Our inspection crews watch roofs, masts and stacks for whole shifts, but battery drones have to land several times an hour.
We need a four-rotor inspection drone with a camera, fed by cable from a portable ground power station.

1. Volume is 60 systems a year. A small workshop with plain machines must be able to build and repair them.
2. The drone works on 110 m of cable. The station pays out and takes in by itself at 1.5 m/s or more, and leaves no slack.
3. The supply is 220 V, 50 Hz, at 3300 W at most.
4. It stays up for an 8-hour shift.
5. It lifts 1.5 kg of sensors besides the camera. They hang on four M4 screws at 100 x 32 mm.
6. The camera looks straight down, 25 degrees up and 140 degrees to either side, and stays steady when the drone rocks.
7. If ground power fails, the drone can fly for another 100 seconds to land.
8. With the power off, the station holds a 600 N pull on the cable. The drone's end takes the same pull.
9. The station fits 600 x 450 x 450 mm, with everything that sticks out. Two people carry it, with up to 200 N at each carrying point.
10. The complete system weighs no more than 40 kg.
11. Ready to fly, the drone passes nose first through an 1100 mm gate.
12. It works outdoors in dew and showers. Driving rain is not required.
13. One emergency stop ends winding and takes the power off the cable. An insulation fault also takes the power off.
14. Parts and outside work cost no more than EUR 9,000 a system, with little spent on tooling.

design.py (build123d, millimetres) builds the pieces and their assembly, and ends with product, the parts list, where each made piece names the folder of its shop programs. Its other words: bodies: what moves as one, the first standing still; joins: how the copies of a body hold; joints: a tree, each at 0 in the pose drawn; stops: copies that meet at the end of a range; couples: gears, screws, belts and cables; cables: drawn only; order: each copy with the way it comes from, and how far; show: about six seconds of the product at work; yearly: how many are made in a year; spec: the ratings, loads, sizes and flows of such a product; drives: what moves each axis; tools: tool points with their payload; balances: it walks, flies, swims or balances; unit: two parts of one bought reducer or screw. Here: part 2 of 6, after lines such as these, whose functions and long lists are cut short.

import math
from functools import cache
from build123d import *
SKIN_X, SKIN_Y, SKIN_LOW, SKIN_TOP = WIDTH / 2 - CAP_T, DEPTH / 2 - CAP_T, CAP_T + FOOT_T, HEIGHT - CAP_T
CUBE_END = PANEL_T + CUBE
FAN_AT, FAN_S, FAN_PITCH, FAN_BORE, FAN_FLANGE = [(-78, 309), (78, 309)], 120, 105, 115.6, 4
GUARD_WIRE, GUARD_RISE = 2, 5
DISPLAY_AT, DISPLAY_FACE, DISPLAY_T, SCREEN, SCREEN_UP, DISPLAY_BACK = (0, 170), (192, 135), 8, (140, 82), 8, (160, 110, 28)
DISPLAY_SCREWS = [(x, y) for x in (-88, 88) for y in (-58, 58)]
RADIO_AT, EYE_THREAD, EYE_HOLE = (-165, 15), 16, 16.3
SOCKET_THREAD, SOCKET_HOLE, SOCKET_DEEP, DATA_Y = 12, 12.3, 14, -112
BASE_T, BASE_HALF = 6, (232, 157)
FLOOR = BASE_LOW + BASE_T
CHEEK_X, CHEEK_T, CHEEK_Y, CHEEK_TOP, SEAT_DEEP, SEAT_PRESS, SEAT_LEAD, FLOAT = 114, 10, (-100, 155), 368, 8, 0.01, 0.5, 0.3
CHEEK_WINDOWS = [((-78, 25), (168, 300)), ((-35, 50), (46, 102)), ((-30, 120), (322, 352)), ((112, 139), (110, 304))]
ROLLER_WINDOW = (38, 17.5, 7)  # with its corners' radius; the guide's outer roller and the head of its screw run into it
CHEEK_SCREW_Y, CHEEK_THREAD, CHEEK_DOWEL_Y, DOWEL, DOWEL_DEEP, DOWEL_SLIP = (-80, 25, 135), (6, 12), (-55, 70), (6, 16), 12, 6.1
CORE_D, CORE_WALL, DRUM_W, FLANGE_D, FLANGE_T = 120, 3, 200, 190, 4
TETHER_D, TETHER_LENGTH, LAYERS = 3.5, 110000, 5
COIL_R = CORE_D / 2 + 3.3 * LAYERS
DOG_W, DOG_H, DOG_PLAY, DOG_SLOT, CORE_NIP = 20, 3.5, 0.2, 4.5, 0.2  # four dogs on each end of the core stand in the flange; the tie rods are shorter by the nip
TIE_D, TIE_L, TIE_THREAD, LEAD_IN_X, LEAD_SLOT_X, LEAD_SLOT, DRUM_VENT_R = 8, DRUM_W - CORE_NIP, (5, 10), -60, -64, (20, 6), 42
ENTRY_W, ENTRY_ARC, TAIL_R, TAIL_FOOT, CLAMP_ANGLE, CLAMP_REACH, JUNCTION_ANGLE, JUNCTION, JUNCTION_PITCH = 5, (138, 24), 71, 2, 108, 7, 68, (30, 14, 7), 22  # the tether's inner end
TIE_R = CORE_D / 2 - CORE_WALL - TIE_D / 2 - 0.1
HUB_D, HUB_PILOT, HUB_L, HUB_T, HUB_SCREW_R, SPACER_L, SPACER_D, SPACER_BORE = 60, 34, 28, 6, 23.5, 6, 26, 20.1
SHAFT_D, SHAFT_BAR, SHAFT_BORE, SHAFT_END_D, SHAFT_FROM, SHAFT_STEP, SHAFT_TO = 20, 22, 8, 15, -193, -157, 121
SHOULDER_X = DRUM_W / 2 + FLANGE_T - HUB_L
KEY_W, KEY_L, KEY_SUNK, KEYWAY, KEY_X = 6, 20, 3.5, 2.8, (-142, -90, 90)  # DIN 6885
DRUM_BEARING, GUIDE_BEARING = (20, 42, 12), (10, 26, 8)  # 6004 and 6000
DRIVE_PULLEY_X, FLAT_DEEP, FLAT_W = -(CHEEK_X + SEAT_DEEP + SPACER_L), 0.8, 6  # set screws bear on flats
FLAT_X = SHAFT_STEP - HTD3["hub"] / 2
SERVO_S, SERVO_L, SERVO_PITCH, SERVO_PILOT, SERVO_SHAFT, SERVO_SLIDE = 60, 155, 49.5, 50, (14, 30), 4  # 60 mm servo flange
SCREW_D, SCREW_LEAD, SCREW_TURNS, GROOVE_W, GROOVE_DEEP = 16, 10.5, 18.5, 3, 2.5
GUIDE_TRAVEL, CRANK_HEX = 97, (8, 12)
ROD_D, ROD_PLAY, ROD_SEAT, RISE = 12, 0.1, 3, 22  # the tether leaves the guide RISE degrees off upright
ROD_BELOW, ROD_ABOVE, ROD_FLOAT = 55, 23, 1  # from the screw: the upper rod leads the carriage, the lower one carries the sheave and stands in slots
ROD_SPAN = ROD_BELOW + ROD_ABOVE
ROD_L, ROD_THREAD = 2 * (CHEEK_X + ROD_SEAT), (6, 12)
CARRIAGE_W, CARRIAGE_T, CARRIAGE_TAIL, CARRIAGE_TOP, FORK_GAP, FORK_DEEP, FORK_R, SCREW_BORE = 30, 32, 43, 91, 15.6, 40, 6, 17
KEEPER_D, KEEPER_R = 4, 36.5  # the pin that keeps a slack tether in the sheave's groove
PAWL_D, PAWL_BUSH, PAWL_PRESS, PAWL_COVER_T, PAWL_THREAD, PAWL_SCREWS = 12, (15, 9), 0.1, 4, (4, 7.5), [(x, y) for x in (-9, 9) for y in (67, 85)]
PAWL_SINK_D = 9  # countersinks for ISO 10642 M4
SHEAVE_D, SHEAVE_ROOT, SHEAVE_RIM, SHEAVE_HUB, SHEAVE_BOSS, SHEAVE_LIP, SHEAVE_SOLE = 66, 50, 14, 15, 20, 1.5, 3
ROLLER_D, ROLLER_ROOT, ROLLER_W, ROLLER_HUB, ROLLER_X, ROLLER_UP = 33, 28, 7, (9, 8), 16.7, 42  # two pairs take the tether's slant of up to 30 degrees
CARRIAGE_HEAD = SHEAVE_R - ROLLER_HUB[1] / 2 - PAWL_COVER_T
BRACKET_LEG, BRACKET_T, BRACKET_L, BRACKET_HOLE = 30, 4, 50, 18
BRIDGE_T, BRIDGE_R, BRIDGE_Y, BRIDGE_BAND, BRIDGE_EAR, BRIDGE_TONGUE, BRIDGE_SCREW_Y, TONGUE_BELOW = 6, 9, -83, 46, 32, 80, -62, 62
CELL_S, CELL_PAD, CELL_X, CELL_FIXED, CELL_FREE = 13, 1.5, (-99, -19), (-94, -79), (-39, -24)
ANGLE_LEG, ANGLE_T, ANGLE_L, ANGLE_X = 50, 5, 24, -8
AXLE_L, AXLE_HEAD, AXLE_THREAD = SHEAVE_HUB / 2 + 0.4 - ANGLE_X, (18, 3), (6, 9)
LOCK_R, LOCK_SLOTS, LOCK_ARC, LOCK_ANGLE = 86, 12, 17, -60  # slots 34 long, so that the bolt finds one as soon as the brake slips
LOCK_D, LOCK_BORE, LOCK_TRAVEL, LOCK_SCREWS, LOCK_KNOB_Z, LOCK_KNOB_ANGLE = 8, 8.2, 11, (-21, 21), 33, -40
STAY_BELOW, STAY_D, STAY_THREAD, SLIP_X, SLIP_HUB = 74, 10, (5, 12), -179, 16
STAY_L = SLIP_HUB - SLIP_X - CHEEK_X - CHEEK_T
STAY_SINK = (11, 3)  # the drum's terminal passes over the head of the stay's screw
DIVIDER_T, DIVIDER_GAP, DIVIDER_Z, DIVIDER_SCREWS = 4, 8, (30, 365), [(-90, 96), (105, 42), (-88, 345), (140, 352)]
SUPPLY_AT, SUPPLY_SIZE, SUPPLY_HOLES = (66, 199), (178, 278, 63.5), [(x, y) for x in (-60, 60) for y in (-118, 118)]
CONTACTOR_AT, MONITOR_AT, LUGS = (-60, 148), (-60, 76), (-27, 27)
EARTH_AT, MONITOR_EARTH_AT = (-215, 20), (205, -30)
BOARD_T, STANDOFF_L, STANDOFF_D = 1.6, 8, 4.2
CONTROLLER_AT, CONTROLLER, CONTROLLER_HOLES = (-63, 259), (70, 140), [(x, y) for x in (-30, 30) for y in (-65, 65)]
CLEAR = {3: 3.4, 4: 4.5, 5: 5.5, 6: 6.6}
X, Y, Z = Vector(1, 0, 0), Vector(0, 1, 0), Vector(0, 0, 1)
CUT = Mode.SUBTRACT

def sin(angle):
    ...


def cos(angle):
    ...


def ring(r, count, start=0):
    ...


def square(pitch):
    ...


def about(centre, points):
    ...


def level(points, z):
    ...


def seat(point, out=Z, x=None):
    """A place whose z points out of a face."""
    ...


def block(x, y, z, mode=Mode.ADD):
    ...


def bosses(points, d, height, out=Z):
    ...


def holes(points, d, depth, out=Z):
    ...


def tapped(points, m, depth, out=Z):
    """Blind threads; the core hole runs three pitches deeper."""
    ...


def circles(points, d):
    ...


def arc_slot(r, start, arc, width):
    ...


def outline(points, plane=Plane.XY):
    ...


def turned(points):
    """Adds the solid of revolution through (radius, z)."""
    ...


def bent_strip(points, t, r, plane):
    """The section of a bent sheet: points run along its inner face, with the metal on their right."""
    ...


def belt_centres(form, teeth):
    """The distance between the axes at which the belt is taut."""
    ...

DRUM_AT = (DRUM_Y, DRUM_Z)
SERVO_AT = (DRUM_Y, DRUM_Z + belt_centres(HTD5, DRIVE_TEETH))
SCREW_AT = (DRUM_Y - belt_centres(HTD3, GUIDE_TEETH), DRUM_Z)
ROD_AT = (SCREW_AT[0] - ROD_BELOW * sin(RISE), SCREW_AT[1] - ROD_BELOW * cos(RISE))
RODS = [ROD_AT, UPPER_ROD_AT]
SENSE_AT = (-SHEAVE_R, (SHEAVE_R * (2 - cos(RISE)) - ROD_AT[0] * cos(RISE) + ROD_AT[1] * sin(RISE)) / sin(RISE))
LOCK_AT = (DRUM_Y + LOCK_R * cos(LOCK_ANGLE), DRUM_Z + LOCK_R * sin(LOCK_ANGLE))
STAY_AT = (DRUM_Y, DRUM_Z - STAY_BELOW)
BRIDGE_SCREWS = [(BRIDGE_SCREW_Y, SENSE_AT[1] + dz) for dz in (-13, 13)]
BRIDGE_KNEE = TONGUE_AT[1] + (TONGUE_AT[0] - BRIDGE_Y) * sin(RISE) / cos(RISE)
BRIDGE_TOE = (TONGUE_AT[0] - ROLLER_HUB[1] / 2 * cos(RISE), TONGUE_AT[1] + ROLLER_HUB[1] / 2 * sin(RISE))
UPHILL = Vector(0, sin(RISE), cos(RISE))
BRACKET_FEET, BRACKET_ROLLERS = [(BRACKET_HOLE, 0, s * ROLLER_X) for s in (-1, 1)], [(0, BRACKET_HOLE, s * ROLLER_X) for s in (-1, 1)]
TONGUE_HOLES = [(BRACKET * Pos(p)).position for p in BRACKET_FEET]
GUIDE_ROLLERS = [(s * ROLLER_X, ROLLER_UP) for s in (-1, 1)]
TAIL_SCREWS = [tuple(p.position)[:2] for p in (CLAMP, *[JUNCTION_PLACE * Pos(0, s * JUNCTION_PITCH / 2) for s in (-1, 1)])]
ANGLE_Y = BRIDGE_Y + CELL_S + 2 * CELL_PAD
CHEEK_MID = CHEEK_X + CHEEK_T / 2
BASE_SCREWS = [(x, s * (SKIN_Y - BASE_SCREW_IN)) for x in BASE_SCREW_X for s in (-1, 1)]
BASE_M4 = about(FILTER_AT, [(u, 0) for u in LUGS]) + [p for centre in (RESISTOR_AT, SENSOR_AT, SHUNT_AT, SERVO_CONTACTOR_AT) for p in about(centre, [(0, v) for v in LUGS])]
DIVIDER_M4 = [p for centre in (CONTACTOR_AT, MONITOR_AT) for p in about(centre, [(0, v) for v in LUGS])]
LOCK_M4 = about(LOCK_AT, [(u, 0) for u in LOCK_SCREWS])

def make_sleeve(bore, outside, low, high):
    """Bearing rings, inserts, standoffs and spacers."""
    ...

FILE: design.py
def make_fan_rotor(deep, bore, hub, strut, **frame):
    low, high = strut + 0.4, deep - 0.5
    with BuildPart() as blade:
        for r, lean in ((0.43 * hub, 55), (0.455 * bore, 30)):
            with BuildSketch(Plane((r, 0, (low + high) / 2), (0, cos(lean), sin(lean)), X)):
                Rectangle(0.8 * (high - low) / sin(lean), 1.2)
        loft()
    with BuildPart() as rotor:
        bosses([(0, 0, low)], hub, high - low)
        with PolarLocations(0, 7):
            add(blade.part)
    return rotor.part


def make_fan_guard():
    corner, r = FAN_PITCH / 2 / cos(45), GUARD_WIRE / 2
    with BuildPart() as guard:
        with BuildSketch(Plane.XZ):
            with Locations(*[(FAN_BORE / 2 - 7 * k, GUARD_RISE + 0.6) for k in range(8)]):
                RegularPolygon(r * 1.1, 6)
        revolve(axis=Axis.Z)
        spoke = [(7, GUARD_RISE - GUARD_WIRE), (61, GUARD_RISE - GUARD_WIRE), (65, 0), (corner, 0), (corner, GUARD_WIRE), (66, GUARD_WIRE), (62, GUARD_RISE), (7, GUARD_RISE)]
        for angle in (45, 135, 225, 315):
            extrude(outline(spoke, Plane.XZ.rotated((0, 0, angle))), amount=1.5, both=True)
        bosses(level(square(FAN_PITCH), 0), 9, GUARD_WIRE)
        holes(level(square(FAN_PITCH), GUARD_WIRE), CLEAR[4], GUARD_WIRE)
    return guard.part


def make_display_case():
    w, h, deep = DISPLAY_BACK
    with BuildPart() as case:
        with BuildSketch():
            RectangleRounded(*DISPLAY_FACE, 4)
        extrude(amount=DISPLAY_T)
        chamfer(case.edges().group_by(Axis.Z)[-1], 1)
        block((-w / 2, w / 2), (-h / 2, h / 2), (-deep, 0))
        block((2 - w / 2, w / 2 - 2), (2 - h / 2, h / 2 - 2), (2 - deep, 1), CUT)
        with Locations((0, SCREEN_UP, DISPLAY_T)):
            Box(*SCREEN, 10, mode=CUT)
            Box(SCREEN[0] - 6, SCREEN[1] - 6, 20, mode=CUT)
        holes(level(DISPLAY_SCREWS, 0), 4, 7, -Z)
    return case.part


def make_display_glass():
    with BuildPart() as glass:
        with Locations((0, SCREEN_UP, DISPLAY_T - 4)):
            Box(*SCREEN, 2)
    return glass.part


def make_panel_socket():  # IEC 61076-2 M12
    r = SOCKET_THREAD / 2
    with BuildPart() as socket:
        turned([(0, -SOCKET_DEEP), (r - 1, -SOCKET_DEEP), (r - 1, -9), (r, -9), (r, 0), (8.5, 0), (8.5, 2), (7, 2), (7, 9), (5.5, 9), (5.5, 2), (0, 2)])
        block((-0.8, 0.8), (4, 6), (2, 9))  # key
    return socket.part


def make_ground_radio():
    with BuildPart() as radio:
        turned([(0, -16), (EYE_THREAD / 2, -16), (EYE_THREAD / 2, 0), (26, 0), (26, 2), (22, 4), (0, 4)])
    return radio.part


def make_mains_inlet():
    with BuildPart() as inlet:
        turned([(0, -28), (11, -28), (11, -14), (14, -14), (14, 0), (18, 0), (18, 3), (15, 3), (15, 16), (12, 16), (12, 2), (0, 2)])
        bosses(level(ring(6, 3, 90), 2), 3.5, 11)
        block((-1.5, 1.5), (10.5, 12.5), (2, 16))  # key
    return inlet.part


# ---------------------------------------------------------------- catalogue units on the control side
STOP_D = 22  # threaded body in the hole
STOP_COLLAR = 29.5  # collar diameter
STOP_COLLAR_H = 11  # collar height
STOP_HEAD = 40  # mushroom head diameter
STOP_HEAD_H = 19  # head height
STOP_RISE = 39  # head's top above the panel, without a key
STOP_TRAVEL = 5  # travel to the latch
STOP_KEY_D = 0  # lock barrel in the head, 0 for twist release
STOP_PANEL = 2  # panel thickness that it is drawn for
STOP_MAX_PANEL = 5  # thickest panel
STOP_NUT = 29  # fixing ring diameter
STOP_NUT_H = 6  # fixing ring height
STOP_DEEP = 47  # depth behind the panel's front, without solder tabs
STOP_BLOCK_W = 10  # width of one contact block
STOP_BLOCK_L = 38  # length of the contact blocks
STOP_BLOCKS = 2  # contact blocks side by side
STOP_SCREW = 5.5  # head of a terminal screw, turned from behind (0: solder tabs)
STOP_TERM_W = 0  # solder tab's width (0: screw terminals)
STOP_TERM_T = 0  # solder tab's thickness
STOP_TERM_L = 0  # solder tab's length


def make_stop_body():
    with BuildPart() as body:
        Cylinder(STOP_COLLAR / 2, STOP_COLLAR_H, align=(Align.CENTER, Align.CENTER, Align.MIN))
        fillet(body.edges().group_by(Axis.Z)[-1], 1.2)
        Cylinder(STOP_D / 2, STOP_MAX_PANEL + STOP_NUT_H + 2, rotation=(180, 0, 0), align=(Align.CENTER, Align.CENTER, Align.MIN))
        with Locations((0, 0, STOP_COLLAR_H)):
            Cylinder(0.41 * STOP_D + 0.15, 2 * STOP_TRAVEL + 2, mode=Mode.SUBTRACT)  # the head's stem slides here
    return body.part


def make_stop_head():
    with BuildPart() as head:
        with Locations((0, 0, STOP_RISE - STOP_HEAD_H / 2)):
            Cylinder(STOP_HEAD / 2, STOP_HEAD_H)
        fillet(head.edges().group_by(Axis.Z)[-1], 0.5 * STOP_HEAD_H)
        fillet(head.edges().group_by(Axis.Z)[0], 1.5)
        with Locations((0, 0, STOP_COLLAR_H - 0.8)):
            Cylinder(0.41 * STOP_D, STOP_RISE - STOP_COLLAR_H - 2, align=(Align.CENTER, Align.CENTER, Align.MIN))
        if STOP_KEY_D:
            with Locations((0, 0, STOP_RISE - 1)):
                Cylinder(STOP_KEY_D / 2, 5, align=(Align.CENTER, Align.CENTER, Align.MIN))
            with Locations((0, 0, STOP_RISE + 4)):
                Box(2, 0.55 * STOP_KEY_D, 6, mode=Mode.SUBTRACT)  # keyway
        else:
            with BuildSketch(Plane.XY.offset(STOP_RISE)):  # arrows that show the way to turn
                for a in (0, 120, 240):
                    SlotArc(CenterArc((0, 0), 0.19 * STOP_HEAD, a, 60), 0.035 * STOP_HEAD)
                    with Locations(Location((0.19 * STOP_HEAD * math.cos(math.radians(a)), 0.19 * STOP_HEAD * math.sin(math.radians(a)), 0), (0, 0, a + 30))):
                        RegularPolygon(0.07 * STOP_HEAD, 3)
            extrude(amount=-0.7, mode=Mode.SUBTRACT)
    return head.part


def make_stop_nut():
    with BuildPart() as nut:
        with Locations((0, 0, -STOP_PANEL - STOP_NUT_H / 2)):
            Cylinder(STOP_NUT / 2, STOP_NUT_H)
            with PolarLocations(STOP_NUT / 2, 12):
                Cylinder(0.05 * STOP_NUT, STOP_NUT_H, mode=Mode.SUBTRACT)
            Cylinder(STOP_D / 2, STOP_NUT_H, mode=Mode.SUBTRACT)
    return nut.part


def make_stop_contacts():
    top = -STOP_MAX_PANEL - STOP_NUT_H - 2
    with BuildPart() as contacts:
        with Locations((0, 0, top - 3)):
            Box(STOP_COLLAR, STOP_COLLAR, 6)  # coupling on the body's end
        fillet(contacts.edges().filter_by(Axis.Z), 2)
        with Locations((0, 0, (top - 6 - STOP_DEEP) / 2)):
            with GridLocations(STOP_BLOCK_W, 0, STOP_BLOCKS, 1):
                Box(STOP_BLOCK_W - 0.3, STOP_BLOCK_L, STOP_DEEP + top - 6)
        if STOP_SCREW:
            with GridLocations(STOP_BLOCK_W, STOP_BLOCK_L, STOP_BLOCKS, 2):
                with Locations((0, 0, 8 - STOP_DEEP)):
                    Box(4.5, 12, 4.5, mode=Mode.SUBTRACT)  # the wire goes in at the block's end
            with GridLocations(STOP_BLOCK_W, STOP_BLOCK_L - 10, STOP_BLOCKS, 2):
                with Locations((0, 0, -STOP_DEEP)):
                    Cylinder(STOP_SCREW / 2 + 0.5, 6, mode=Mode.SUBTRACT)
                with Locations((0, 0, 2.2 - STOP_DEEP)):
                    Cylinder(STOP_SCREW / 2, 2.4)  # terminal screw, sunk
                with Locations((0, 0, 1 - STOP_DEEP)):
                    Box(STOP_SCREW, 1, 1.6, mode=Mode.SUBTRACT)
        else:
            with Locations((0, 0, -STOP_DEEP - STOP_TERM_L / 2)):
                with GridLocations(STOP_BLOCK_W, STOP_BLOCK_L - 1.6 * STOP_TERM_W, STOP_BLOCKS, 2):
                    Box(STOP_TERM_W, STOP_TERM_T, STOP_TERM_L)
    return contacts.part


BUTTON_BARREL = 22  # barrel thread, major diameter
BUTTON_HEAD = 25  # head diameter
BUTTON_HEAD_H = 2.2  # head height
BUTTON_BUTTON = 17  # button diameter
BUTTON_RAISE = 0.3  # how far the button stands above the head
BUTTON_TRAVEL = 3  # button travel
BUTTON_THREAD_L = 16  # threaded length behind the panel's front
BUTTON_DEPTH = 30  # depth behind the panel's front, without the tabs
BUTTON_TABS = [[-5.5, 0], [0, 0], [5.5, 0], [0, -5.5], [0, 5.5]]  # tabs' places, x and y
BUTTON_TAB_L = 7  # tab length
BUTTON_NUT = 25  # nut across flats
BUTTON_PANEL = 2  # panel thickness for which the nut is drawn
BUTTON_RING = [19.4]  # diameter of the light ring, on lit sizes


def make_button_body():
    with BuildPart() as body:
        with Locations((0, 0, BUTTON_HEAD_H / 2)):
            Cylinder(BUTTON_HEAD / 2, BUTTON_HEAD_H)
        chamfer(body.edges().sort_by(Axis.Z)[-1], 0.8)
        with Locations((0, 0, -BUTTON_THREAD_L / 2)):
            Cylinder(BUTTON_BARREL / 2, BUTTON_THREAD_L)
        with Locations((0, 0, -BUTTON_DEPTH / 2)):
            Cylinder(BUTTON_BARREL / 2 - 1, BUTTON_DEPTH)  # plastic switch block
        with Locations(*[(x, y, -BUTTON_DEPTH - BUTTON_TAB_L / 2) for x, y in BUTTON_TABS]):
            Box(0.5, 2.2 if BUTTON_BARREL < 14 else 2.8, BUTTON_TAB_L)
        with Locations(*[Location((x, y, -BUTTON_DEPTH - BUTTON_TAB_L + 2), (0, 90, 0)) for x, y in BUTTON_TABS]):
            Cylinder(0.6, 1, mode=Mode.SUBTRACT)
        for ring in BUTTON_RING:  # light ring round the button
            with Locations((0, 0, BUTTON_HEAD_H)):
                Cylinder(ring / 2, 0.5, mode=Mode.SUBTRACT)
        with Locations((0, 0, BUTTON_HEAD_H - 2.6 - BUTTON_TRAVEL)):
            Cylinder(BUTTON_BUTTON / 2 + 0.1, 9, align=(Align.CENTER, Align.CENTER, Align.MIN), mode=Mode.SUBTRACT)
    return body.part


def make_button_button():
    with BuildPart() as button:
        with Locations((0, 0, BUTTON_HEAD_H - 2.5)):
            Cylinder(BUTTON_BUTTON / 2, 2.5 + BUTTON_RAISE, align=(Align.CENTER, Align.CENTER, Align.MIN))
        fillet(button.edges().sort_by(Axis.Z)[-1], 0.25)
    return button.part


def make_button_nut():
    with BuildPart() as nut:
        with BuildSketch(Plane.XY.offset(-BUTTON_PANEL)):
            RegularPolygon(BUTTON_NUT / 2, 6, major_radius=False)
            Circle(BUTTON_BARREL / 2 + 0.04, mode=Mode.SUBTRACT)
        extrude(amount=-3)
    return nut.part


POT_D = 16.5  # body diameter
POT_DEPTH = 8.5  # body depth behind the panel
POT_BUSH = 7  # bush thread, major diameter
POT_BUSH_L = 7  # bush length from the panel's back
POT_SHAFT = 6  # shaft diameter
POT_LEN = 20  # shaft's end from the panel's back
POT_FLATS = [[4.5, 10]]  # flat on a D shaft: thickness left, length
POT_SPLINES = []  # teeth round a splined, split shaft
POT_SPLINE_L = 0  # length of the splines and the split
POT_NUT = 10  # nut across flats
POT_PANEL = 2  # panel thickness for which the nut is drawn
POT_TAB_Y = 7.8  # locating tab, from the shaft's axis along x
POT_LUG = 5  # lug spacing
POT_REACH = 17.5  # lug ends from the shaft's axis
POT_REAR_LUGS = []  # x of the built-in switch's lugs


def make_pot_body():
    with BuildPart() as body:
        with Locations((0, 0, -POT_DEPTH / 2)):
            Cylinder(POT_D / 2, POT_DEPTH)
        fillet(body.edges().sort_by(Axis.Z)[0], 0.8)
        with Locations((0, -POT_REACH / 2 + 2.5, -2.6)):  # the track's board, with the lugs riveted on
            Box(3 * POT_LUG - 1, POT_REACH - 5, 1.4)
        with Locations(*[(x, -POT_REACH / 2, -3.55) for x in (-POT_LUG, 0, POT_LUG)]):
            Box(2.2, POT_REACH, 0.5)
        with Locations(*[(x, 1 - POT_REACH, -3.55) for x in (-POT_LUG, 0, POT_LUG)]):
            Cylinder(0.6, 1, mode=Mode.SUBTRACT)
        for x in POT_REAR_LUGS:  # lugs of the built-in switch
            with Locations((x, 0, -POT_DEPTH - 2.5)):
                Box(2.2, 0.5, 5)
        with Locations((0, 0, POT_BUSH_L / 2)):
            Cylinder(POT_BUSH / 2, POT_BUSH_L)
        chamfer(body.edges().sort_by(Axis.Z)[-1], 0.3)
        with Locations((POT_TAB_Y, 0, 0.5)):
            Box(0.9, 2.4, 2)  # bent from the front plate
        with Locations((0, 0, -1.5)):
            Cylinder(POT_SHAFT / 2 + 0.06, POT_BUSH_L + 2, align=(Align.CENTER, Align.CENTER, Align.MIN), mode=Mode.SUBTRACT)
    return body.part


def make_pot_shaft():
    with BuildPart() as shaft:
        with Locations((0, 0, POT_LEN / 2 - 0.7)):
            Cylinder(POT_SHAFT / 2, POT_LEN + 1.4)
        chamfer(shaft.edges().sort_by(Axis.Z)[-1], 0.5)
        for thick, length in POT_FLATS:
            with Locations((0, thick - POT_SHAFT / 2 + 5, POT_LEN - length / 2)):
                Box(10, 10, length, mode=Mode.SUBTRACT)
        for teeth in POT_SPLINES:
            with Locations((0, 0, POT_LEN - POT_SPLINE_L / 2)):
                Box(1, 10, POT_SPLINE_L, mode=Mode.SUBTRACT)  # the split lets the knob spring on
                with PolarLocations(POT_SHAFT / 2, teeth, start_angle=180 / teeth):
                    Box(0.5, 0.4, POT_SPLINE_L, mode=Mode.SUBTRACT)
    return shaft.part


def make_pot_nut():
    with BuildPart() as nut:
        with BuildSketch(Plane.XY.offset(POT_PANEL)):
            Circle(POT_NUT / 2 + 0.8)  # washer
        extrude(amount=0.5)
        with BuildSketch(Plane.XY.offset(POT_PANEL + 0.5)):
            RegularPolygon(POT_NUT / 2, 6, major_radius=False)
        extrude(amount=2)
        with Locations((0, 0, POT_PANEL)):
            Cylinder(POT_BUSH / 2 + 0.03, 10, mode=Mode.SUBTRACT)
    return nut.part


KNOB_D = 20  # grip diameter
KNOB_SKIRT = 20  # diameter of the skirt, or of the grip where there is none
KNOB_H = 16  # height
KNOB_SHAFT = 6  # bore
KNOB_FLAT = 4.5  # from the flat to the far side of the bore; over SHAFT where there is no flat
KNOB_TEETH = 0  # teeth of the shaft's knurl, 0 for a smooth shaft
KNOB_DEPTH = 13  # how far the shaft enters, from the underside
KNOB_NUT = 16  # diameter of the hollow that covers the shaft's nut
KNOB_NUT_H = 2.5  # depth of that hollow
KNOB_FLUTES = 20  # flutes round the grip


def make_knob_knob():
    low = Align.CENTER, Align.CENTER, Align.MIN
    with BuildPart() as knob:
        Cylinder(KNOB_SKIRT / 2, 1.5, align=low)
        with Locations((0, 0, 1.5)):
            Cone(KNOB_SKIRT / 2, KNOB_D / 2, 1.5, align=low) if KNOB_SKIRT > KNOB_D else Cylinder(KNOB_D / 2, 1.5, align=low)
        with BuildSketch(Plane.XY.offset(3)):
            Circle(KNOB_D / 2)
            with PolarLocations(KNOB_D / 2 + 0.25, KNOB_FLUTES, 180 / KNOB_FLUTES):
                Circle(0.055 * KNOB_D + 0.1, mode=Mode.SUBTRACT)
        extrude(amount=KNOB_H - 4)
        with Locations((0, 0, KNOB_H - 1)):
            Cone(KNOB_D / 2, KNOB_D / 2 - 0.8, 1, align=low)
        Cylinder(KNOB_NUT / 2, KNOB_NUT_H, align=low, mode=Mode.SUBTRACT)
        if KNOB_NUT > 11:  # larger knobs are hollow round the hub
            with BuildSketch():
                Circle(KNOB_NUT / 2)
                Circle(4.75, mode=Mode.SUBTRACT)
            extrude(amount=KNOB_H - 2.5, mode=Mode.SUBTRACT)
        with BuildSketch():
            Circle(KNOB_SHAFT / 2)
            with Locations((0, KNOB_FLAT)):
                Rectangle(KNOB_SHAFT, KNOB_SHAFT, mode=Mode.SUBTRACT)  # the shaft's flat
            for k in range(KNOB_TEETH):
                with PolarLocations(KNOB_SHAFT / 2, 1, 20 * k):
                    Rectangle(0.4, 0.4, rotation=45)
        extrude(amount=KNOB_DEPTH, mode=Mode.SUBTRACT)
        with Locations((0, 0.25 * KNOB_D, KNOB_H - 0.4)):
            Box(1.2, 0.3 * KNOB_D, 0.4, align=low, mode=Mode.SUBTRACT)  # room for the mark
    return knob.part


def make_knob_mark():
    with BuildPart() as mark:
        with Locations((0, 0.25 * KNOB_D, KNOB_H - 0.4)):
            Box(1.2, 0.3 * KNOB_D, 0.4, align=(Align.CENTER, Align.CENTER, Align.MIN))
    return mark.part


AUX_L = 225  # length
AUX_W = 124  # width
AUX_H = 41  # height
AUX_HOLES = [[-75.0, -25.0], [-75.0, 25.0], [75.0, -25.0], [75.0, 25.0]]  # threaded holes in the base, x and y
AUX_THREAD = 4  # their thread
AUX_SCREW_IN = 4  # how deep a screw may enter the base
AUX_ENDS = 9  # screw terminals
AUX_PITCH = 9.5  # terminals, centre to centre
AUX_STEP = 17  # length of the terminals' end
AUX_VENTS = [15, 13]  # ventilation holes along and across
AUX_VENT_X = 26.5  # middle of the ventilation holes
AUX_FAN = [60]  # fan diameter; none if it cools by itself


def make_aux_supply():
    edge = AUX_L / 2 - AUX_STEP  # the cover ends here, the terminals begin
    side = -AUX_W / 2 + 3 + AUX_ENDS * AUX_PITCH / 2  # middle of the terminals
    low = Align.CENTER, Align.CENTER, Align.MIN
    with BuildPart() as supply:
        with Locations((-AUX_STEP / 2, 0, 0)):
            Box(AUX_L - AUX_STEP, AUX_W, AUX_H, align=low)
        Box(AUX_L, AUX_W, 1.5, align=low)
        with Locations((edge + AUX_STEP / 2 - 1, side, 0)):
            Box(AUX_STEP - 2, AUX_ENDS * AUX_PITCH + 1.5, AUX_H - 13, align=low)
        with Locations(*[(edge + AUX_STEP / 2 - 1, side + (k - AUX_ENDS / 2) * AUX_PITCH, 0) for k in range(AUX_ENDS + 1)]):
            Box(AUX_STEP - 2, 1.5, AUX_H - 5, align=low)
        with Locations(*[(edge + AUX_STEP / 2, side + (k + 0.5 - AUX_ENDS / 2) * AUX_PITCH, AUX_H - 13) for k in range(AUX_ENDS)]):
            Cylinder(AUX_PITCH * 0.35, 2.5, align=low)  # terminal screws
        with Locations(*[(edge + AUX_STEP / 2, side + (k + 0.5 - AUX_ENDS / 2) * AUX_PITCH, AUX_H - 10.5) for k in range(AUX_ENDS)]):
            Box(AUX_PITCH * 0.6, 1, 1.6, mode=Mode.SUBTRACT)
        with Locations(Location((edge, AUX_W / 2 - 5, AUX_H / 2), (0, 90, 0))):
            Cylinder(2.5, 4, align=low)  # trims the output voltage
        with Locations((AUX_VENT_X, 0, AUX_H)):
            with GridLocations(8, 8, *AUX_VENTS):
                Cylinder(2.5, 2, mode=Mode.SUBTRACT)
        for fan in AUX_FAN:
            with BuildSketch(Plane.XY.offset(AUX_H)):
                with Locations((-AUX_L / 2 + fan / 2 + 8, 0)):
                    for r in (1, 0.78, 0.56):
                        Circle(r * fan / 2)
                        Circle(r * fan / 2 - 4, mode=Mode.SUBTRACT)
                    Rectangle(fan, 3, mode=Mode.SUBTRACT)
                    Rectangle(3, fan, mode=Mode.SUBTRACT)
            extrude(amount=-1, mode=Mode.SUBTRACT)
        with Locations(*[(x, y, 0) for x, y in AUX_HOLES]):
            Cylinder(AUX_THREAD / 2, AUX_SCREW_IN, align=low, mode=Mode.SUBTRACT)
    return supply.part


def make_aux_terminal_cover():
    edge = AUX_L / 2 - AUX_STEP
    with BuildPart() as cover:
        with Locations((edge + 0.3, -AUX_W / 2 + 3 + AUX_ENDS * AUX_PITCH / 2, AUX_H - 0.5)):
            Box(AUX_STEP - 0.3, AUX_ENDS * AUX_PITCH + 1.5, 1.2, align=(Align.MIN, Align.CENTER, Align.MAX))
        with Locations((AUX_L / 2, -AUX_W / 2 + 3 + AUX_ENDS * AUX_PITCH / 2, AUX_H - 0.5)):
            Box(1.2, AUX_ENDS * AUX_PITCH + 1.5, 7, align=(Align.MAX, Align.CENTER, Align.MAX))
    return cover.part


LUG_HOLE = 5.3  # hole in the ring
LUG_B = 9.5  # ring's outer diameter
LUG_T = 0.8  # ring thickness
LUG_F = 7.3  # from the stud's axis to the sleeve
LUG_H = 10.5  # sleeve length
LUG_BARREL = 4.0  # barrel's outer diameter; its bore is BARREL - 2 T
LUG_BARRELL = 4.8  # barrel length
LUG_SLEEVE = 4.9  # sleeve diameter before crimping


def make_lug_terminal():
    with BuildPart() as terminal:
        with BuildSketch():
            Circle(LUG_B / 2)
            with Locations((LUG_F / 2 - 0.1, 0)):
                Rectangle(LUG_F - 0.2, 0.85 * LUG_BARREL)  # the neck, which runs into the barrel
            Circle(LUG_HOLE / 2, mode=Mode.SUBTRACT)
        extrude(amount=LUG_T)
        with BuildSketch(Plane.YZ.offset(LUG_F - 0.8)):
            with Locations((0, LUG_BARREL / 2)):
                Circle(LUG_BARREL / 2)
                Circle(LUG_BARREL / 2 - LUG_T, mode=Mode.SUBTRACT)
        extrude(amount=LUG_BARRELL)
    return terminal.part


def make_lug_sleeve():
    with BuildPart() as sleeve:
        with BuildSketch(Plane.YZ.offset(LUG_F)):
            with Locations((0, LUG_BARREL / 2)):
                Circle(LUG_SLEEVE / 2)
                Circle(LUG_BARREL / 2 + 0.03, mode=Mode.SUBTRACT)
        extrude(amount=LUG_H)
        fillet(sleeve.edges().filter_by(GeomType.CIRCLE).group_by(Axis.X)[-1].sort_by(SortBy.RADIUS)[-1], 0.2)
    return sleeve.part


# ---------------------------------------------------------------- winch frame
def make_base_plate():
    with BuildPart() as plate:
        with BuildSketch():
            Rectangle(2 * BASE_HALF[0], 2 * BASE_HALF[1])
            with GridLocations(2 * SKIN_X, 2 * SKIN_Y, 2, 2):
                RectangleRounded(2 * CUBE_END + 4, 2 * CUBE_END + 4, 3, mode=CUT)
            with GridLocations(96, 140, 2, 2):
                RectangleRounded(76, 116, 10, mode=CUT)
            circles([(s * CHEEK_MID, y) for s in (-1, 1) for y in CHEEK_SCREW_Y], CLEAR[6])
            circles([(-CHEEK_MID, y) for y in CHEEK_DOWEL_Y], DOWEL_SLIP)
            circles(BASE_SCREWS + [EARTH_AT, MONITOR_EARTH_AT], 5)
            circles(BASE_M4, 4)
        extrude(amount=BASE_T)
    return plate.part


def cheek_outline(motor):
    """x runs from front to back of the case, y upward."""
    with BuildSketch() as blank:
        with Locations((CHEEK_Y[0], FLOOR)):
            RectangleRounded(CHEEK_Y[1] - CHEEK_Y[0], CHEEK_TOP - FLOOR, 4, align=Align.MIN)
        for (u0, u1), (v0, v1) in CHEEK_WINDOWS:
            with Locations((u0, v0)):
                RectangleRounded(u1 - u0, v1 - v0, 10, align=Align.MIN, mode=CUT)
        circles([DRUM_AT], DRUM_BEARING[1] - 6)
        circles([SCREW_AT], GUIDE_BEARING[1] - 5)
        with Locations(Pos(*ROD_AT) * Rot(0, 0, 90 - RISE) * Pos(ROLLER_UP, CARRIAGE_HEAD - 1.2)):
            RectangleRounded(*ROLLER_WINDOW, align=(Align.CENTER, Align.MIN), mode=CUT)
        with Locations(SERVO_AT):
            SlotCenterToCenter(SERVO_SLIDE, SERVO_PILOT + 0.4 if motor else 60, rotation=90, mode=CUT)
    return blank.sketch


def cheek(motor):
    inner, out, deep = (CHEEK_T, Z, SEAT_DEEP) if motor else (0, -Z, SEAT_DEEP + FLOAT)
    with BuildPart() as plate:
        extrude(cheek_outline(motor), amount=CHEEK_T)
        for at, d, depth in ((DRUM_AT, DRUM_BEARING[1] - SEAT_PRESS, deep), (SCREW_AT, GUIDE_BEARING[1] - SEAT_PRESS, deep), *[(rod, ROD_D, ROD_SEAT) for rod in RODS]):
            holes([(*at, inner)], d, depth, out)
            with Locations(seat((*at, inner), out)):
                Cone(d / 2, d / 2 + SEAT_LEAD, SEAT_LEAD, align=(Align.CENTER, Align.CENTER, Align.MAX), mode=CUT)
        holes(level(RODS, CHEEK_T), CLEAR[6], CHEEK_T)
        holes(level(BRIDGE_SCREWS, CHEEK_T), CLEAR[5], CHEEK_T)
        tapped([(y, FLOOR, CHEEK_T / 2) for y in CHEEK_SCREW_Y], *CHEEK_THREAD, -Y)
    return plate.part


def make_drive_cheek():
    with BuildPart() as plate:
        add(cheek(True))
        with BuildSketch():
            with Locations(*about(SERVO_AT, square(SERVO_PITCH))):
                SlotCenterToCenter(SERVO_SLIDE, CLEAR[5], rotation=90)  # the servo slides to tighten its belt
            for points, d in (([LOCK_AT], LOCK_BORE), ([STAY_AT], CLEAR[5]), (LOCK_M4, 4)):
                with Locations(*points):
                    Circle(d / 2)
        extrude(amount=CHEEK_T, mode=CUT)
        holes([(*STAY_AT, CHEEK_T)], *STAY_SINK)
        holes([(y, FLOOR, CHEEK_T / 2) for y in CHEEK_DOWEL_Y], DOWEL[0], DOWEL_DEEP, -Y)
    return plate.part


def make_supply_cheek():
    with BuildPart() as plate:
        add(cheek(False))
        holes(level(DIVIDER_SCREWS, CHEEK_T), 5, CHEEK_T)
    return plate.part


def make_divider():
    with BuildPart() as sheet:
        with BuildSketch():
            with Locations((CHEEK_Y[0], DIVIDER_Z[0])):
                RectangleRounded(CHEEK_Y[1] - CHEEK_Y[0], DIVIDER_Z[1] - DIVIDER_Z[0], 4, align=Align.MIN)
            with Locations(SUPPLY_AT):
                RectangleRounded(130, 200, 10, mode=CUT)
            circles(DIVIDER_SCREWS, CLEAR[5])
            circles(about(SUPPLY_AT, SUPPLY_HOLES), CLEAR[4])
            circles(about(CONTROLLER_AT, CONTROLLER_HOLES), STANDOFF_D)
            circles(DIVIDER_M4, 4)
        extrude(amount=DIVIDER_T)
    return sheet.part


# ---------------------------------------------------------------- drum; z is its axis
def make_drum_shaft():
    r, bar, end, bore = SHAFT_D / 2, SHAFT_BAR / 2, SHAFT_END_D / 2, SHAFT_BORE / 2
    with BuildPart() as shaft:
        turned([(bore, SHAFT_FROM), (end - 0.5, SHAFT_FROM), (end, SHAFT_FROM + 0.5), (end, SHAFT_STEP), (r - 0.5, SHAFT_STEP), (r, SHAFT_STEP + 0.5), (r, -SHOULDER_X), (bar, -SHOULDER_X),
                (bar, SHOULDER_X), (r, SHOULDER_X), (r, SHAFT_TO - 0.5), (r - 0.5, SHAFT_TO), (bore, SHAFT_TO)])
        with BuildSketch(Plane((r - KEY_SUNK, 0, 0), Z, X)):
            with Locations(*[(z, 0) for z in KEY_X]):
                SlotOverall(KEY_L, KEY_W)
        extrude(amount=KEY_W, mode=CUT)
        with BuildSketch(Plane((0, 0, LEAD_SLOT_X), Z, X)):
            SlotOverall(*LEAD_SLOT)  # the slip ring's leads leave the bore here
        extrude(amount=SHAFT_BAR, mode=CUT)
        block((end - FLAT_DEEP, end), (-end, end), (FLAT_X - FLAT_W / 2, FLAT_X + FLAT_W / 2), CUT)
    return shaft.part


def make_drum_hub():
    r, back = SHAFT_D / 2, FLANGE_T - HUB_L
    with BuildPart() as hub:
        turned([(r, back), (HUB_PILOT / 2, back), (HUB_PILOT / 2, -HUB_T), (HUB_D / 2, -HUB_T), (HUB_D / 2, 0), (HUB_PILOT / 2, 0), (HUB_PILOT / 2, FLANGE_T - 0.5), (HUB_PILOT / 2 - 0.5, FLANGE_T),
                (r + 0.5, FLANGE_T), (r, FLANGE_T - 0.5)])
        block((0, r + KEYWAY), (-KEY_W / 2, KEY_W / 2), (back, FLANGE_T), CUT)
        holes(level(ring(HUB_SCREW_R, 4, 45), 0), 5, HUB_T)
    return hub.part


def make_drum_flange():
    with BuildPart() as flange:
        with BuildSketch():
            Circle(FLANGE_D / 2)
            circles([(0, 0)], HUB_PILOT + 0.3)
            circles(ring(HUB_SCREW_R, 4, 45) + ring(TIE_R, 4, 45), CLEAR[5])
            circles(ring(DRUM_VENT_R, 4), 20)  # cooling air for the wound cable
            circles(TAIL_SCREWS, 3)
            with PolarLocations((CORE_D + DOG_PLAY - DOG_SLOT) / 2, 4):
                Rectangle(DOG_SLOT, DOG_W + DOG_PLAY, mode=CUT)
            for k in range(LOCK_SLOTS):
                arc_slot(LOCK_R, 360 * k / LOCK_SLOTS - LOCK_ARC / 2, LOCK_ARC, LOCK_D + 1)
            arc_slot((CORE_D + ENTRY_W) / 2, *ENTRY_ARC, ENTRY_W)  # the first turn runs in here at a slant
        extrude(amount=FLANGE_T)
    return flange.part


def make_drum_core():
    with BuildPart() as core:
        Cylinder(CORE_D / 2, DRUM_W + 2 * DOG_H)
        Cylinder(CORE_D / 2 - CORE_WALL, DRUM_W + 2 * DOG_H, mode=CUT)
        with BuildSketch(Plane.XY.offset(DRUM_W / 2), Plane.XY.offset(-DRUM_W / 2 - DOG_H)):
            with Locations(*square(CORE_D / 2 + DOG_W)):
                Rectangle(CORE_D / 2, CORE_D / 2)
        extrude(amount=DOG_H, mode=CUT)
    return core.part


def tapped_rod(d, length, m, depth):
    with BuildPart() as rod:
        bosses([(0, 0, 0)], d, length)
        chamfer(rod.edges().filter_by(GeomType.CIRCLE), 0.4)
        tapped([(0, 0, 0)], m, depth, -Z)
        tapped([(0, 0, length)], m, depth)
    return rod.part


def make_tie_rod():
    return tapped_rod(TIE_D, TIE_L, *TIE_THREAD)


def make_slip_ring_stay():
    return tapped_rod(STAY_D, STAY_L, *STAY_THREAD)


def make_shaft_spacer():
    with BuildPart() as spacer:
        bosses([(0, 0, 0)], SPACER_D, SPACER_L)
        holes([(0, 0, SPACER_L)], SPACER_BORE, SPACER_L)
    return spacer.part


def make_tether_coil():
    turns = int(DRUM_W / TETHER_D)
    step, low, root = DRUM_W / turns, -DRUM_W / 2, COIL_R - 1.2
    with BuildPart() as coil:
        turned([(CORE_D / 2, low), *[p for k in range(turns) for p in ((root, low + k * step), (COIL_R, low + (k + 0.5) * step))], (root, -low), (CORE_D / 2, -low)])
    return coil.part


def make_tether_clamp():
    """A P-clip; the tether runs along y."""
    t, r = TAIL_FOOT / 2, TETHER_D / 2
    with BuildPart() as clip:
        block((-CLAMP_REACH, 4), (-4, 4), (0, 2 * t))
        bosses([(-CLAMP_REACH, -4, r + t)], 2 * (r + t + 0.1), 8, Y)
        block((-2 * CLAMP_REACH, 0), (-4, 4), (-t, 0), CUT)
        holes([(-CLAMP_REACH, 4, r + t)], TETHER_D, 8, Y)
        holes([(0, 0, 2 * t)], CLEAR[3], 2 * t)
    return clip.part


def make_drum_terminal():
    length, width, high = JUNCTION
    with BuildPart() as box:
        block((-width / 2, width / 2), (-length / 2, length / 2), (0, high))
        fillet(box.edges().filter_by(Axis.Z), 1)
        holes(level(ring(JUNCTION_PITCH / 2, 2, 90), high), CLEAR[3], high)
        holes(level(ring(JUNCTION_PITCH / 2, 2, 90), high), 6.2, high - TAIL_FOOT)
    return box.part


def make_coil_thermistor():
    """It is bonded in the core's bore."""
    with BuildPart() as pad:
        with BuildSketch(Plane.XZ):
            with Locations((CORE_D / 2 - CORE_WALL - 1.5, 0)):
                Rectangle(3, 14)
        revolve(axis=Axis.Z, revolution_arc=8)
    return pad.part


def set_screw_mouth(form, teeth, hub):
    """In the hub, or amid the teeth of a pulley that has none."""
    return (0, hub / 2, form["hub"] / 2) if hub else (0, teeth * form["pitch"] / math.tau - form["land"], form["hub"] + form["rim"] + form["face"] / 2)

def make_pulley(form, teeth, bore, hub, keyed=False):
    mouth, bottom, deep, corner = form["groove"]
    r, high = teeth * form["pitch"] / math.tau - form["land"], form["hub"] + 2 * form["rim"] + form["face"]
    groove = [(r - deep, -bottom / 2 + 0.6 * corner), (r - deep + 0.6 * corner, -bottom / 2), (r, -mouth / 2)]
    groove = [(u, v) for u, v in reversed(groove)] + [(u, -v) for u, v in groove]
    with BuildPart() as pulley:
        if hub:
            bosses([(0, 0, 0)], hub, form["hub"])
        bosses([(0, 0, form["hub"]), (0, 0, high - form["rim"])], 2 * r + 4, form["rim"])
        rim = [(u * cos(a) - v * sin(a), u * sin(a) + v * cos(a)) for a in [360 * k / teeth for k in range(teeth)] for u, v in [(math.sqrt(u * u - v * v), v) for u, v in groove]]
        extrude(outline(rim, Plane.XY.offset(form["hub"] + form["rim"])), amount=form["face"], dir=Z)
        holes([(0, 0, high)], bore, high)
        if keyed:
            block((0, bore / 2 + KEYWAY), (-KEY_W / 2, KEY_W / 2), (0, high), CUT)
        holes([set_screw_mouth(form, teeth, hub)], 4, hub / 2 or r, Y)
    return pulley.part


def make_belt(form, teeth):
    """Round the drum's pulley at the origin and the other one on the x axis."""
    r1, r2, c = teeth[0] * form["pitch"] / math.tau, teeth[1] * form["pitch"] / math.tau, belt_centres(form, teeth)
    a = math.asin((r1 - r2) / c)
    wrap, run, loop = r1 * (math.pi / 2 + a), c * math.cos(a), form["pitch"] * teeth[2]

    def point(s, h):
        s, side = (abs(s), math.copysign(1, s)) if s <= loop / 2 else (loop - s, -1)
        if s < wrap:
            return -(r1 + h) * math.cos(s / r1), side * (r1 + h) * math.sin(s / r1)
        if s < wrap + run:
            return (r1 + h) * math.sin(a) + (s - wrap) * math.cos(a), side * ((r1 + h) * math.cos(a) - (s - wrap) * math.sin(a))
        return c + (r2 + h) * math.cos((loop / 2 - s) / r2), side * (r2 + h) * math.sin((loop / 2 - s) / r2)

    half = [(u, -form["land"] - depth) for u, depth in form["tooth"][::3]]
    inside = [point(k * form["pitch"] + u, h) for k in range(teeth[2]) for u, h in [(-u, h) for u, h in reversed(half)] + half]
    ends = [point(s, form["back"]) for s in (wrap, wrap + run, loop / 2, loop - wrap - run, loop - wrap, 0)]
    with BuildPart() as belt:
        with BuildSketch():
            with BuildLine():
                Line(*ends[0:2])
                ThreePointArc(*ends[1:4])
                Line(*ends[3:5])
                ThreePointArc(ends[4], ends[5], ends[0])
            make_face()
            Polygon(*reversed(inside), align=None, mode=CUT)
        extrude(amount=form["belt"] / 2, both=True)
    return belt.part


def make_servo_case():
    with BuildPart() as case:
        block((-SERVO_S / 2, SERVO_S / 2), (-SERVO_S / 2, SERVO_S / 2), (-SERVO_L, 0))
        chamfer(case.edges().filter_by(Axis.Z), 2.5)
        block((SERVO_S / 2, SERVO_S / 2 + 20), (-26, 26), (-SERVO_L, -60))  # driver
        block((-4, 4), (-SERVO_S / 2 - 18, -SERVO_S / 2), (-112, -109))  # the brake's release lever
        bosses([(0, 0, 0)], SERVO_PILOT, 3)
        holes([(0, 0, 3)], SERVO_SHAFT[0] + 0.1, 14)
        holes([(0, 0, -10)], 30.6, 80)
        holes(level(square(SERVO_PITCH), 0), 5, 8)
    return case.part


def make_servo_rotor():
    r, end = SERVO_SHAFT[0] / 2, SERVO_SHAFT[1]
    with BuildPart() as rotor:
        turned([(0, -89.9), (15, -89.9), (15, -10.1), (r, -10.1), (r, end - 0.5), (r - 0.5, end), (0, end)])
        block((-r, r), (r - FLAT_DEEP, r), (12, end), CUT)
    return rotor.part


def make_lock_coil():
    with BuildPart() as coil:
        with BuildSketch():
            SlotOverall(52, 20)
            circles([(u, 0) for u in LOCK_SCREWS], CLEAR[4])
        extrude(amount=3)
        bosses([(0, 0, 0)], 30, 42)
        holes([(0, 0, 0)], LOCK_D + 0.1, 38, -Z)
        with Locations((0, 0, 25)):
            Cylinder(7.05, LOCK_TRAVEL + 15, mode=CUT)
        with Locations(Rot(0, 0, LOCK_KNOB_ANGLE) * Pos(0, 2.2, LOCK_KNOB_Z + 2.5)):  # the knob's gate, with a notch that keeps the bolt drawn
            Box(16, 4.4, LOCK_TRAVEL + 5, align=(Align.MIN, Align.MAX, Align.MAX), mode=CUT)
            Box(16, 9, 5, align=(Align.MIN, Align.MAX, Align.MAX), mode=CUT)
    return coil.part


def make_lock_bolt():
    tip = -CHEEK_T - 2
    with BuildPart() as bolt:
        turned([(0, tip), (3, tip), (LOCK_D / 2, tip + 1), (LOCK_D / 2, 23), (7, 23), (7, 38), (0, 38)])
        out = Vector(cos(LOCK_KNOB_ANGLE), sin(LOCK_KNOB_ANGLE))
        bosses([Z * LOCK_KNOB_Z], 4, 20, out)
        bosses([Z * LOCK_KNOB_Z + out * 18], 9, 9, out)  # release knob
    return bolt.part


def make_slip_ring_rotor():
    with BuildPart() as rotor:
        turned([(SHAFT_END_D / 2, 0), (14, 0), (14, SLIP_HUB - 0.1), (9, SLIP_HUB - 0.1), (9, 24), (11, 24), (11, 44), (0, 44), (0, SLIP_X - SHAFT_FROM), (SHAFT_END_D / 2, SLIP_X - SHAFT_FROM)])
        holes([(0, 14, 6)], 4, 14, Y)
    return rotor.part


def make_slip_ring_stator():
    with BuildPart() as stator:
        turned([(9.05, SLIP_HUB), (27, SLIP_HUB), (27, 48), (0, 48), (0, 44.1), (11.05, 44.1), (11.05, 23.9), (9.05, 23.9)])
        block((-STAY_BELOW - 8, -20), (-8, 8), (SLIP_HUB, SLIP_HUB + 2))  # restraining tab
        holes([(-STAY_BELOW, 0, SLIP_HUB + 2)], CLEAR[5], 2)
    return stator.part


# ---------------------------------------------------------------- cable guide and tension sensor
def make_guide_screw():
    """A right-hand and a left-hand groove that meet at both ends, so that the pawl runs to and fro. The hexagon takes an 8 mm socket and brace, to wind in without power."""
    r, neck, end = SCREW_D / 2, GUIDE_BEARING[0] / 2, CHEEK_X + SEAT_DEEP
    with BuildPart() as groove:
        with BuildSketch(Plane.XZ):
            with Locations((r - GROOVE_DEEP, 0)):
                Rectangle(GROOVE_DEEP + 1, GROOVE_W, align=(Align.MIN, Align.CENTER))
        sweep(path=Edge.make_helix(SCREW_LEAD, SCREW_LEAD / 2, r), is_frenet=True)
    left_hand, steps = groove.part.mirror(Plane.XZ), round(2 * SCREW_TURNS)
    with BuildPart() as screw:
        turned([(0, SHAFT_STEP - 20), (neck - 0.5, SHAFT_STEP - 20), (neck, SHAFT_STEP - 19.5), (neck, -CHEEK_X), (7, -CHEEK_X), (r, 2 - CHEEK_X), (r, CHEEK_X - 2), (7, CHEEK_X), (neck, CHEEK_X), (neck, end - 0.5), (neck - 0.5, end), (0, end)])
        with BuildSketch(Plane.XY.offset(SHAFT_STEP - 20)):
            RegularPolygon(CRANK_HEX[0] / 2, 6, major_radius=False)
        extrude(amount=-CRANK_HEX[1])
        with Locations(Rot(0, 0, RISE) * Pos(0, neck, FLAT_X)):
            Box(2 * neck, 2 * FLAT_DEEP, FLAT_W, mode=CUT)
        for half_turn in (groove.part, left_hand):
            with Locations(*[Pos(0, 0, (k - SCREW_TURNS) * SCREW_LEAD / 2) * Rot(0, 0, 180 * k) for k in range(steps)]):
                add(half_turn, mode=CUT)
    return screw.part


def make_guide_pawl():
    root = SCREW_D / 2 - GROOVE_DEEP + 0.1
    with BuildPart() as pawl:
        bosses([(0, 0, SCREW_D / 2 + 0.1)], PAWL_D - 0.06, CARRIAGE_HEAD - SCREW_D / 2 - 0.2)
        with BuildSketch(Plane.XY.offset(root)):
            Ellipse(GROOVE_W / 2 - 0.1, 5, rotation=14)
        extrude(amount=GROOVE_DEEP)
    return pawl.part


def make_pawl_bush():
    return make_sleeve(PAWL_D, PAWL_BUSH[0], CARRIAGE_HEAD - PAWL_BUSH[1], CARRIAGE_HEAD)


def make_guide_carriage():
    """x along the rods, z from the lower rod up to the screw; the pawl goes in from the front."""
    side, front = CARRIAGE_W / 2, -CARRIAGE_HEAD
    with BuildPart() as fork:
        block((-side, side), (front, front + CARRIAGE_T), (-CARRIAGE_TAIL, CARRIAGE_TOP))
        with BuildSketch(Plane.XZ):
            with Locations((0, FORK_DEEP)):
                RectangleRounded(FORK_GAP, FORK_DEEP + 2 * CARRIAGE_TAIL, FORK_R, align=(Align.CENTER, Align.MAX))
        extrude(amount=CARRIAGE_T, both=True, mode=CUT)
        with BuildSketch(Plane.YZ):
            SlotCenterToCenter(ROD_FLOAT, ROD_D + ROD_PLAY, rotation=90)
        extrude(amount=side, both=True, mode=CUT)
        for z, d in ((ROD_SPAN, ROD_D), (ROD_BELOW, SCREW_BORE), (-KEEPER_R, KEEPER_D)):
            holes([(side, 0, z)], d, CARRIAGE_W, X)
        holes([(0, front, ROD_BELOW)], PAWL_D + 1, CARRIAGE_HEAD, -Y)
        holes([(0, front, ROD_BELOW)], PAWL_BUSH[0] - PAWL_PRESS, PAWL_BUSH[1], -Y)
        tapped([(x, front, z) for x, z in PAWL_SCREWS], *PAWL_THREAD, -Y)
    return fork.part


def make_pawl_cover():
    """Its ears carry the guide's two rollers. The tether sweeps over its face, so its screws lie flush."""
    ear = 7
    with BuildPart() as cover:
        with BuildSketch():
            Polygon(*mirrored([(ROLLER_X + ear, ROLLER_UP - ear), (ROLLER_X + ear, ROLLER_UP + ear), (CARRIAGE_W / 2, ROLLER_UP + 2 * ear), (CARRIAGE_W / 2, CARRIAGE_TOP)]), align=None)
            fillet(vertices(), 3)
            circles(GUIDE_ROLLERS, 5)
        extrude(amount=PAWL_COVER_T)
        with Locations(*level(PAWL_SCREWS, PAWL_COVER_T)):
            CounterSinkHole(CLEAR[4] / 2, PAWL_SINK_D / 2, counter_sink_angle=90)
    return cover.part


def make_guide_roller():
    middle = ROLLER_HUB[1] / 2
    with BuildPart() as roller:
        add(make_sleeve(ROLLER_HUB[0] + 0.1, ROLLER_D, middle - ROLLER_W / 2, middle + ROLLER_W / 2))
        with BuildSketch(Plane.XZ):
            with Locations((ROLLER_D / 2, middle)):
                SlotOverall(ROLLER_D - ROLLER_ROOT, TETHER_D + 0.7)
        revolve(axis=Axis.Z, mode=CUT)
    return roller.part


def make_roller_bracket():
    """The heel of the angle lies on z; one leg runs along x on the bridge's tongue, the other carries the fixed rollers."""
    with BuildPart() as angle:
        block((0, BRACKET_LEG), (0, BRACKET_T), (-BRACKET_L / 2, BRACKET_L / 2))
        block((0, BRACKET_T), (0, BRACKET_LEG), (-BRACKET_L / 2, BRACKET_L / 2))
        holes(BRACKET_FEET, CLEAR[5], BRACKET_T, -Y)
        holes(BRACKET_ROLLERS, 5, BRACKET_T, -X)
    return angle.part


def make_guide_rod():
    return tapped_rod(ROD_D - ROD_PLAY, ROD_L, *ROD_THREAD)


def make_sheave():
    half = [(ROD_D / 2, SHEAVE_HUB / 2), (SHEAVE_BOSS / 2, SHEAVE_HUB / 2), (SHEAVE_BOSS / 2 + 1, SHEAVE_RIM / 2), (SHEAVE_D / 2, SHEAVE_RIM / 2), (SHEAVE_D / 2, SHEAVE_RIM / 2 - SHEAVE_LIP),
            (SHEAVE_ROOT / 2, SHEAVE_SOLE / 2)]
    with BuildPart() as sheave:
        turned([(r, -z) for r, z in half] + half[::-1])
    return sheave.part


def make_sheave_axle():
    r, head, top = (ROD_D - ROD_PLAY) / 2, AXLE_HEAD[0] / 2, AXLE_L + AXLE_HEAD[1]
    with BuildPart() as axle:
        turned([(0, 0), (r - 0.4, 0), (r, 0.4), (r, AXLE_L), (head, AXLE_L), (head, top), (0, top)])
        tapped([(0, 0, 0)], *AXLE_THREAD, -Z)
    return axle.part


def make_sensor_bridge():
    ear, z, half = CHEEK_X - BRIDGE_T, SENSE_AT[1], BRIDGE_BAND / 2
    with BuildPart() as bridge:
        plan = [(-ear, BRIDGE_Y + BRIDGE_EAR), (-ear, BRIDGE_Y), (ear, BRIDGE_Y), (ear, BRIDGE_Y + BRIDGE_EAR)]
        extrude(bent_strip(plan, BRIDGE_T, BRIDGE_R, Plane.XY.offset(z)), amount=half, both=True)
        tongue = [(BRIDGE_Y, z), (BRIDGE_Y, BRIDGE_KNEE), BRIDGE_TOE]
        extrude(bent_strip(tongue, BRIDGE_T, BRIDGE_R, Plane.YZ), amount=BRIDGE_TONGUE / 2, both=True)
        for s in (-1, 1):
            holes([(s * CHEEK_X, *p) for p in BRIDGE_SCREWS], 5, BRIDGE_T, s * X)
        holes([(x, BRIDGE_Y, z) for x in CELL_FIXED], CLEAR[5], BRIDGE_T, Y)
        holes(TONGUE_HOLES, 5, BRIDGE_T, UPHILL)
    return bridge.part


def make_load_cell():
    x0, x1 = CELL_X
    with BuildPart() as cell:
        block(CELL_X, (CELL_PAD, CELL_PAD + CELL_S), (-CELL_S / 2, CELL_S / 2))
        block((x0, x0 + 25), (0, CELL_PAD), (-CELL_S / 2, CELL_S / 2))
        block((x1 - 25, x1), (CELL_PAD + CELL_S, 2 * CELL_PAD + CELL_S), (-CELL_S / 2, CELL_S / 2))
        holes([((x0 + x1) / 2 + dx, CELL_PAD + CELL_S / 2, CELL_S / 2) for dx in (-4, 4)], 9, CELL_S)
        holes([(x, 0, 0) for x in CELL_FIXED], 5, CELL_S + CELL_PAD, -Y)
        holes([(x, 2 * CELL_PAD + CELL_S, 0) for x in CELL_FREE], 5, CELL_S + CELL_PAD, Y)
    return cell.part


def make_sheave_bracket():
    """The heel of the angle lies on z; one leg runs along x on the load cell, the other along y to the sheave."""
    with BuildPart() as angle:
        block((0, ANGLE_LEG), (0, ANGLE_T), (-ANGLE_L / 2, ANGLE_L / 2))
        block((0, ANGLE_T), (0, ANGLE_LEG), (-ANGLE_L / 2, ANGLE_L / 2))
        holes([(ANGLE_X - x, 0, 0) for x in CELL_FREE], CLEAR[5], ANGLE_T, -Y)
        holes([(0, SENSE_AT[0] - ANGLE_Y, 0)], CLEAR[6], ANGLE_T, -X)
    return angle.part


# ---------------------------------------------------------------- station electrics
def make_main_supply():
    w, l, h = SUPPLY_SIZE
    with BuildPart() as supply:
        block((-w / 2, w / 2), (-l / 2, l / 2), (0, h))
        block((1 - w / 2, w / 2 - 1), (1 - l / 2, l / 2 - 1), (1, h - 1), CUT)
        for x in (-30, 30):
            block((x - 2, x + 2), (-100, 100), (1, 50))  # heat sinks
        block((-26, 26), (-30, 90), (1, 56))  # transformers
        bosses([(x, y, 1) for x in (-58, 58) for y in (-80, -40, 0, 40)], 35, 50)  # capacitors
        bosses(level(SUPPLY_HOLES, 0), 9, 7)
        holes(level(SUPPLY_HOLES, 0), 4, 6, -Z)
        with Locations((0, -l / 2, h / 2)):
            with GridLocations(10, 0, 16, 1):
                Box(6, 2, 50, mode=CUT)  # air in
        with Locations((45, l / 2, h / 2)):
            with GridLocations(10, 0, 8, 1):
                Box(6, 2, 50, mode=CUT)  # air out
        block((-76, -36), (l / 2, l / 2 + 10), (40, 58))  # mains terminals
        block((-30, -2), (l / 2, l / 2 + 10), (6, 24))  # 400 V terminals
    return supply.part


def lugs():
    with BuildSketch() as foot:
        SlotOverall(2 * LUGS[1] + 11, 14, rotation=90)
        circles([(0, v) for v in LUGS], CLEAR[4])
    return foot.sketch


def make_contactor():
    with BuildPart() as contactor:
        extrude(lugs(), amount=3)
        bosses([(0, 0, 0)], 39, 45)
        bosses([(x, 0, 45) for x in (-10, 10)], 9, 7)
    return contactor.part


def make_insulation_monitor():
    with BuildPart() as monitor:
        extrude(lugs(), amount=3)
        block((-22, 22), (-21, 21), (0, 24))
        block((-18, 18), (-16, -6), (24, 30))
        block((-18, 18), (6, 16), (24, 30))
    return monitor.part


def make_line_filter():
    with BuildPart() as box:
        extrude(lugs(), amount=3)
        block((-34, 34), (-21, 21), (0, 40))
        fillet(box.edges().filter_by(Axis.X).group_by(Axis.Z)[-1], 4)
    return box.part


def make_bleed_resistor():
    with BuildPart() as resistor:
        extrude(lugs(), amount=3)
        block((-8, 8), (-21, 21), (0, 16))
    return resistor.part
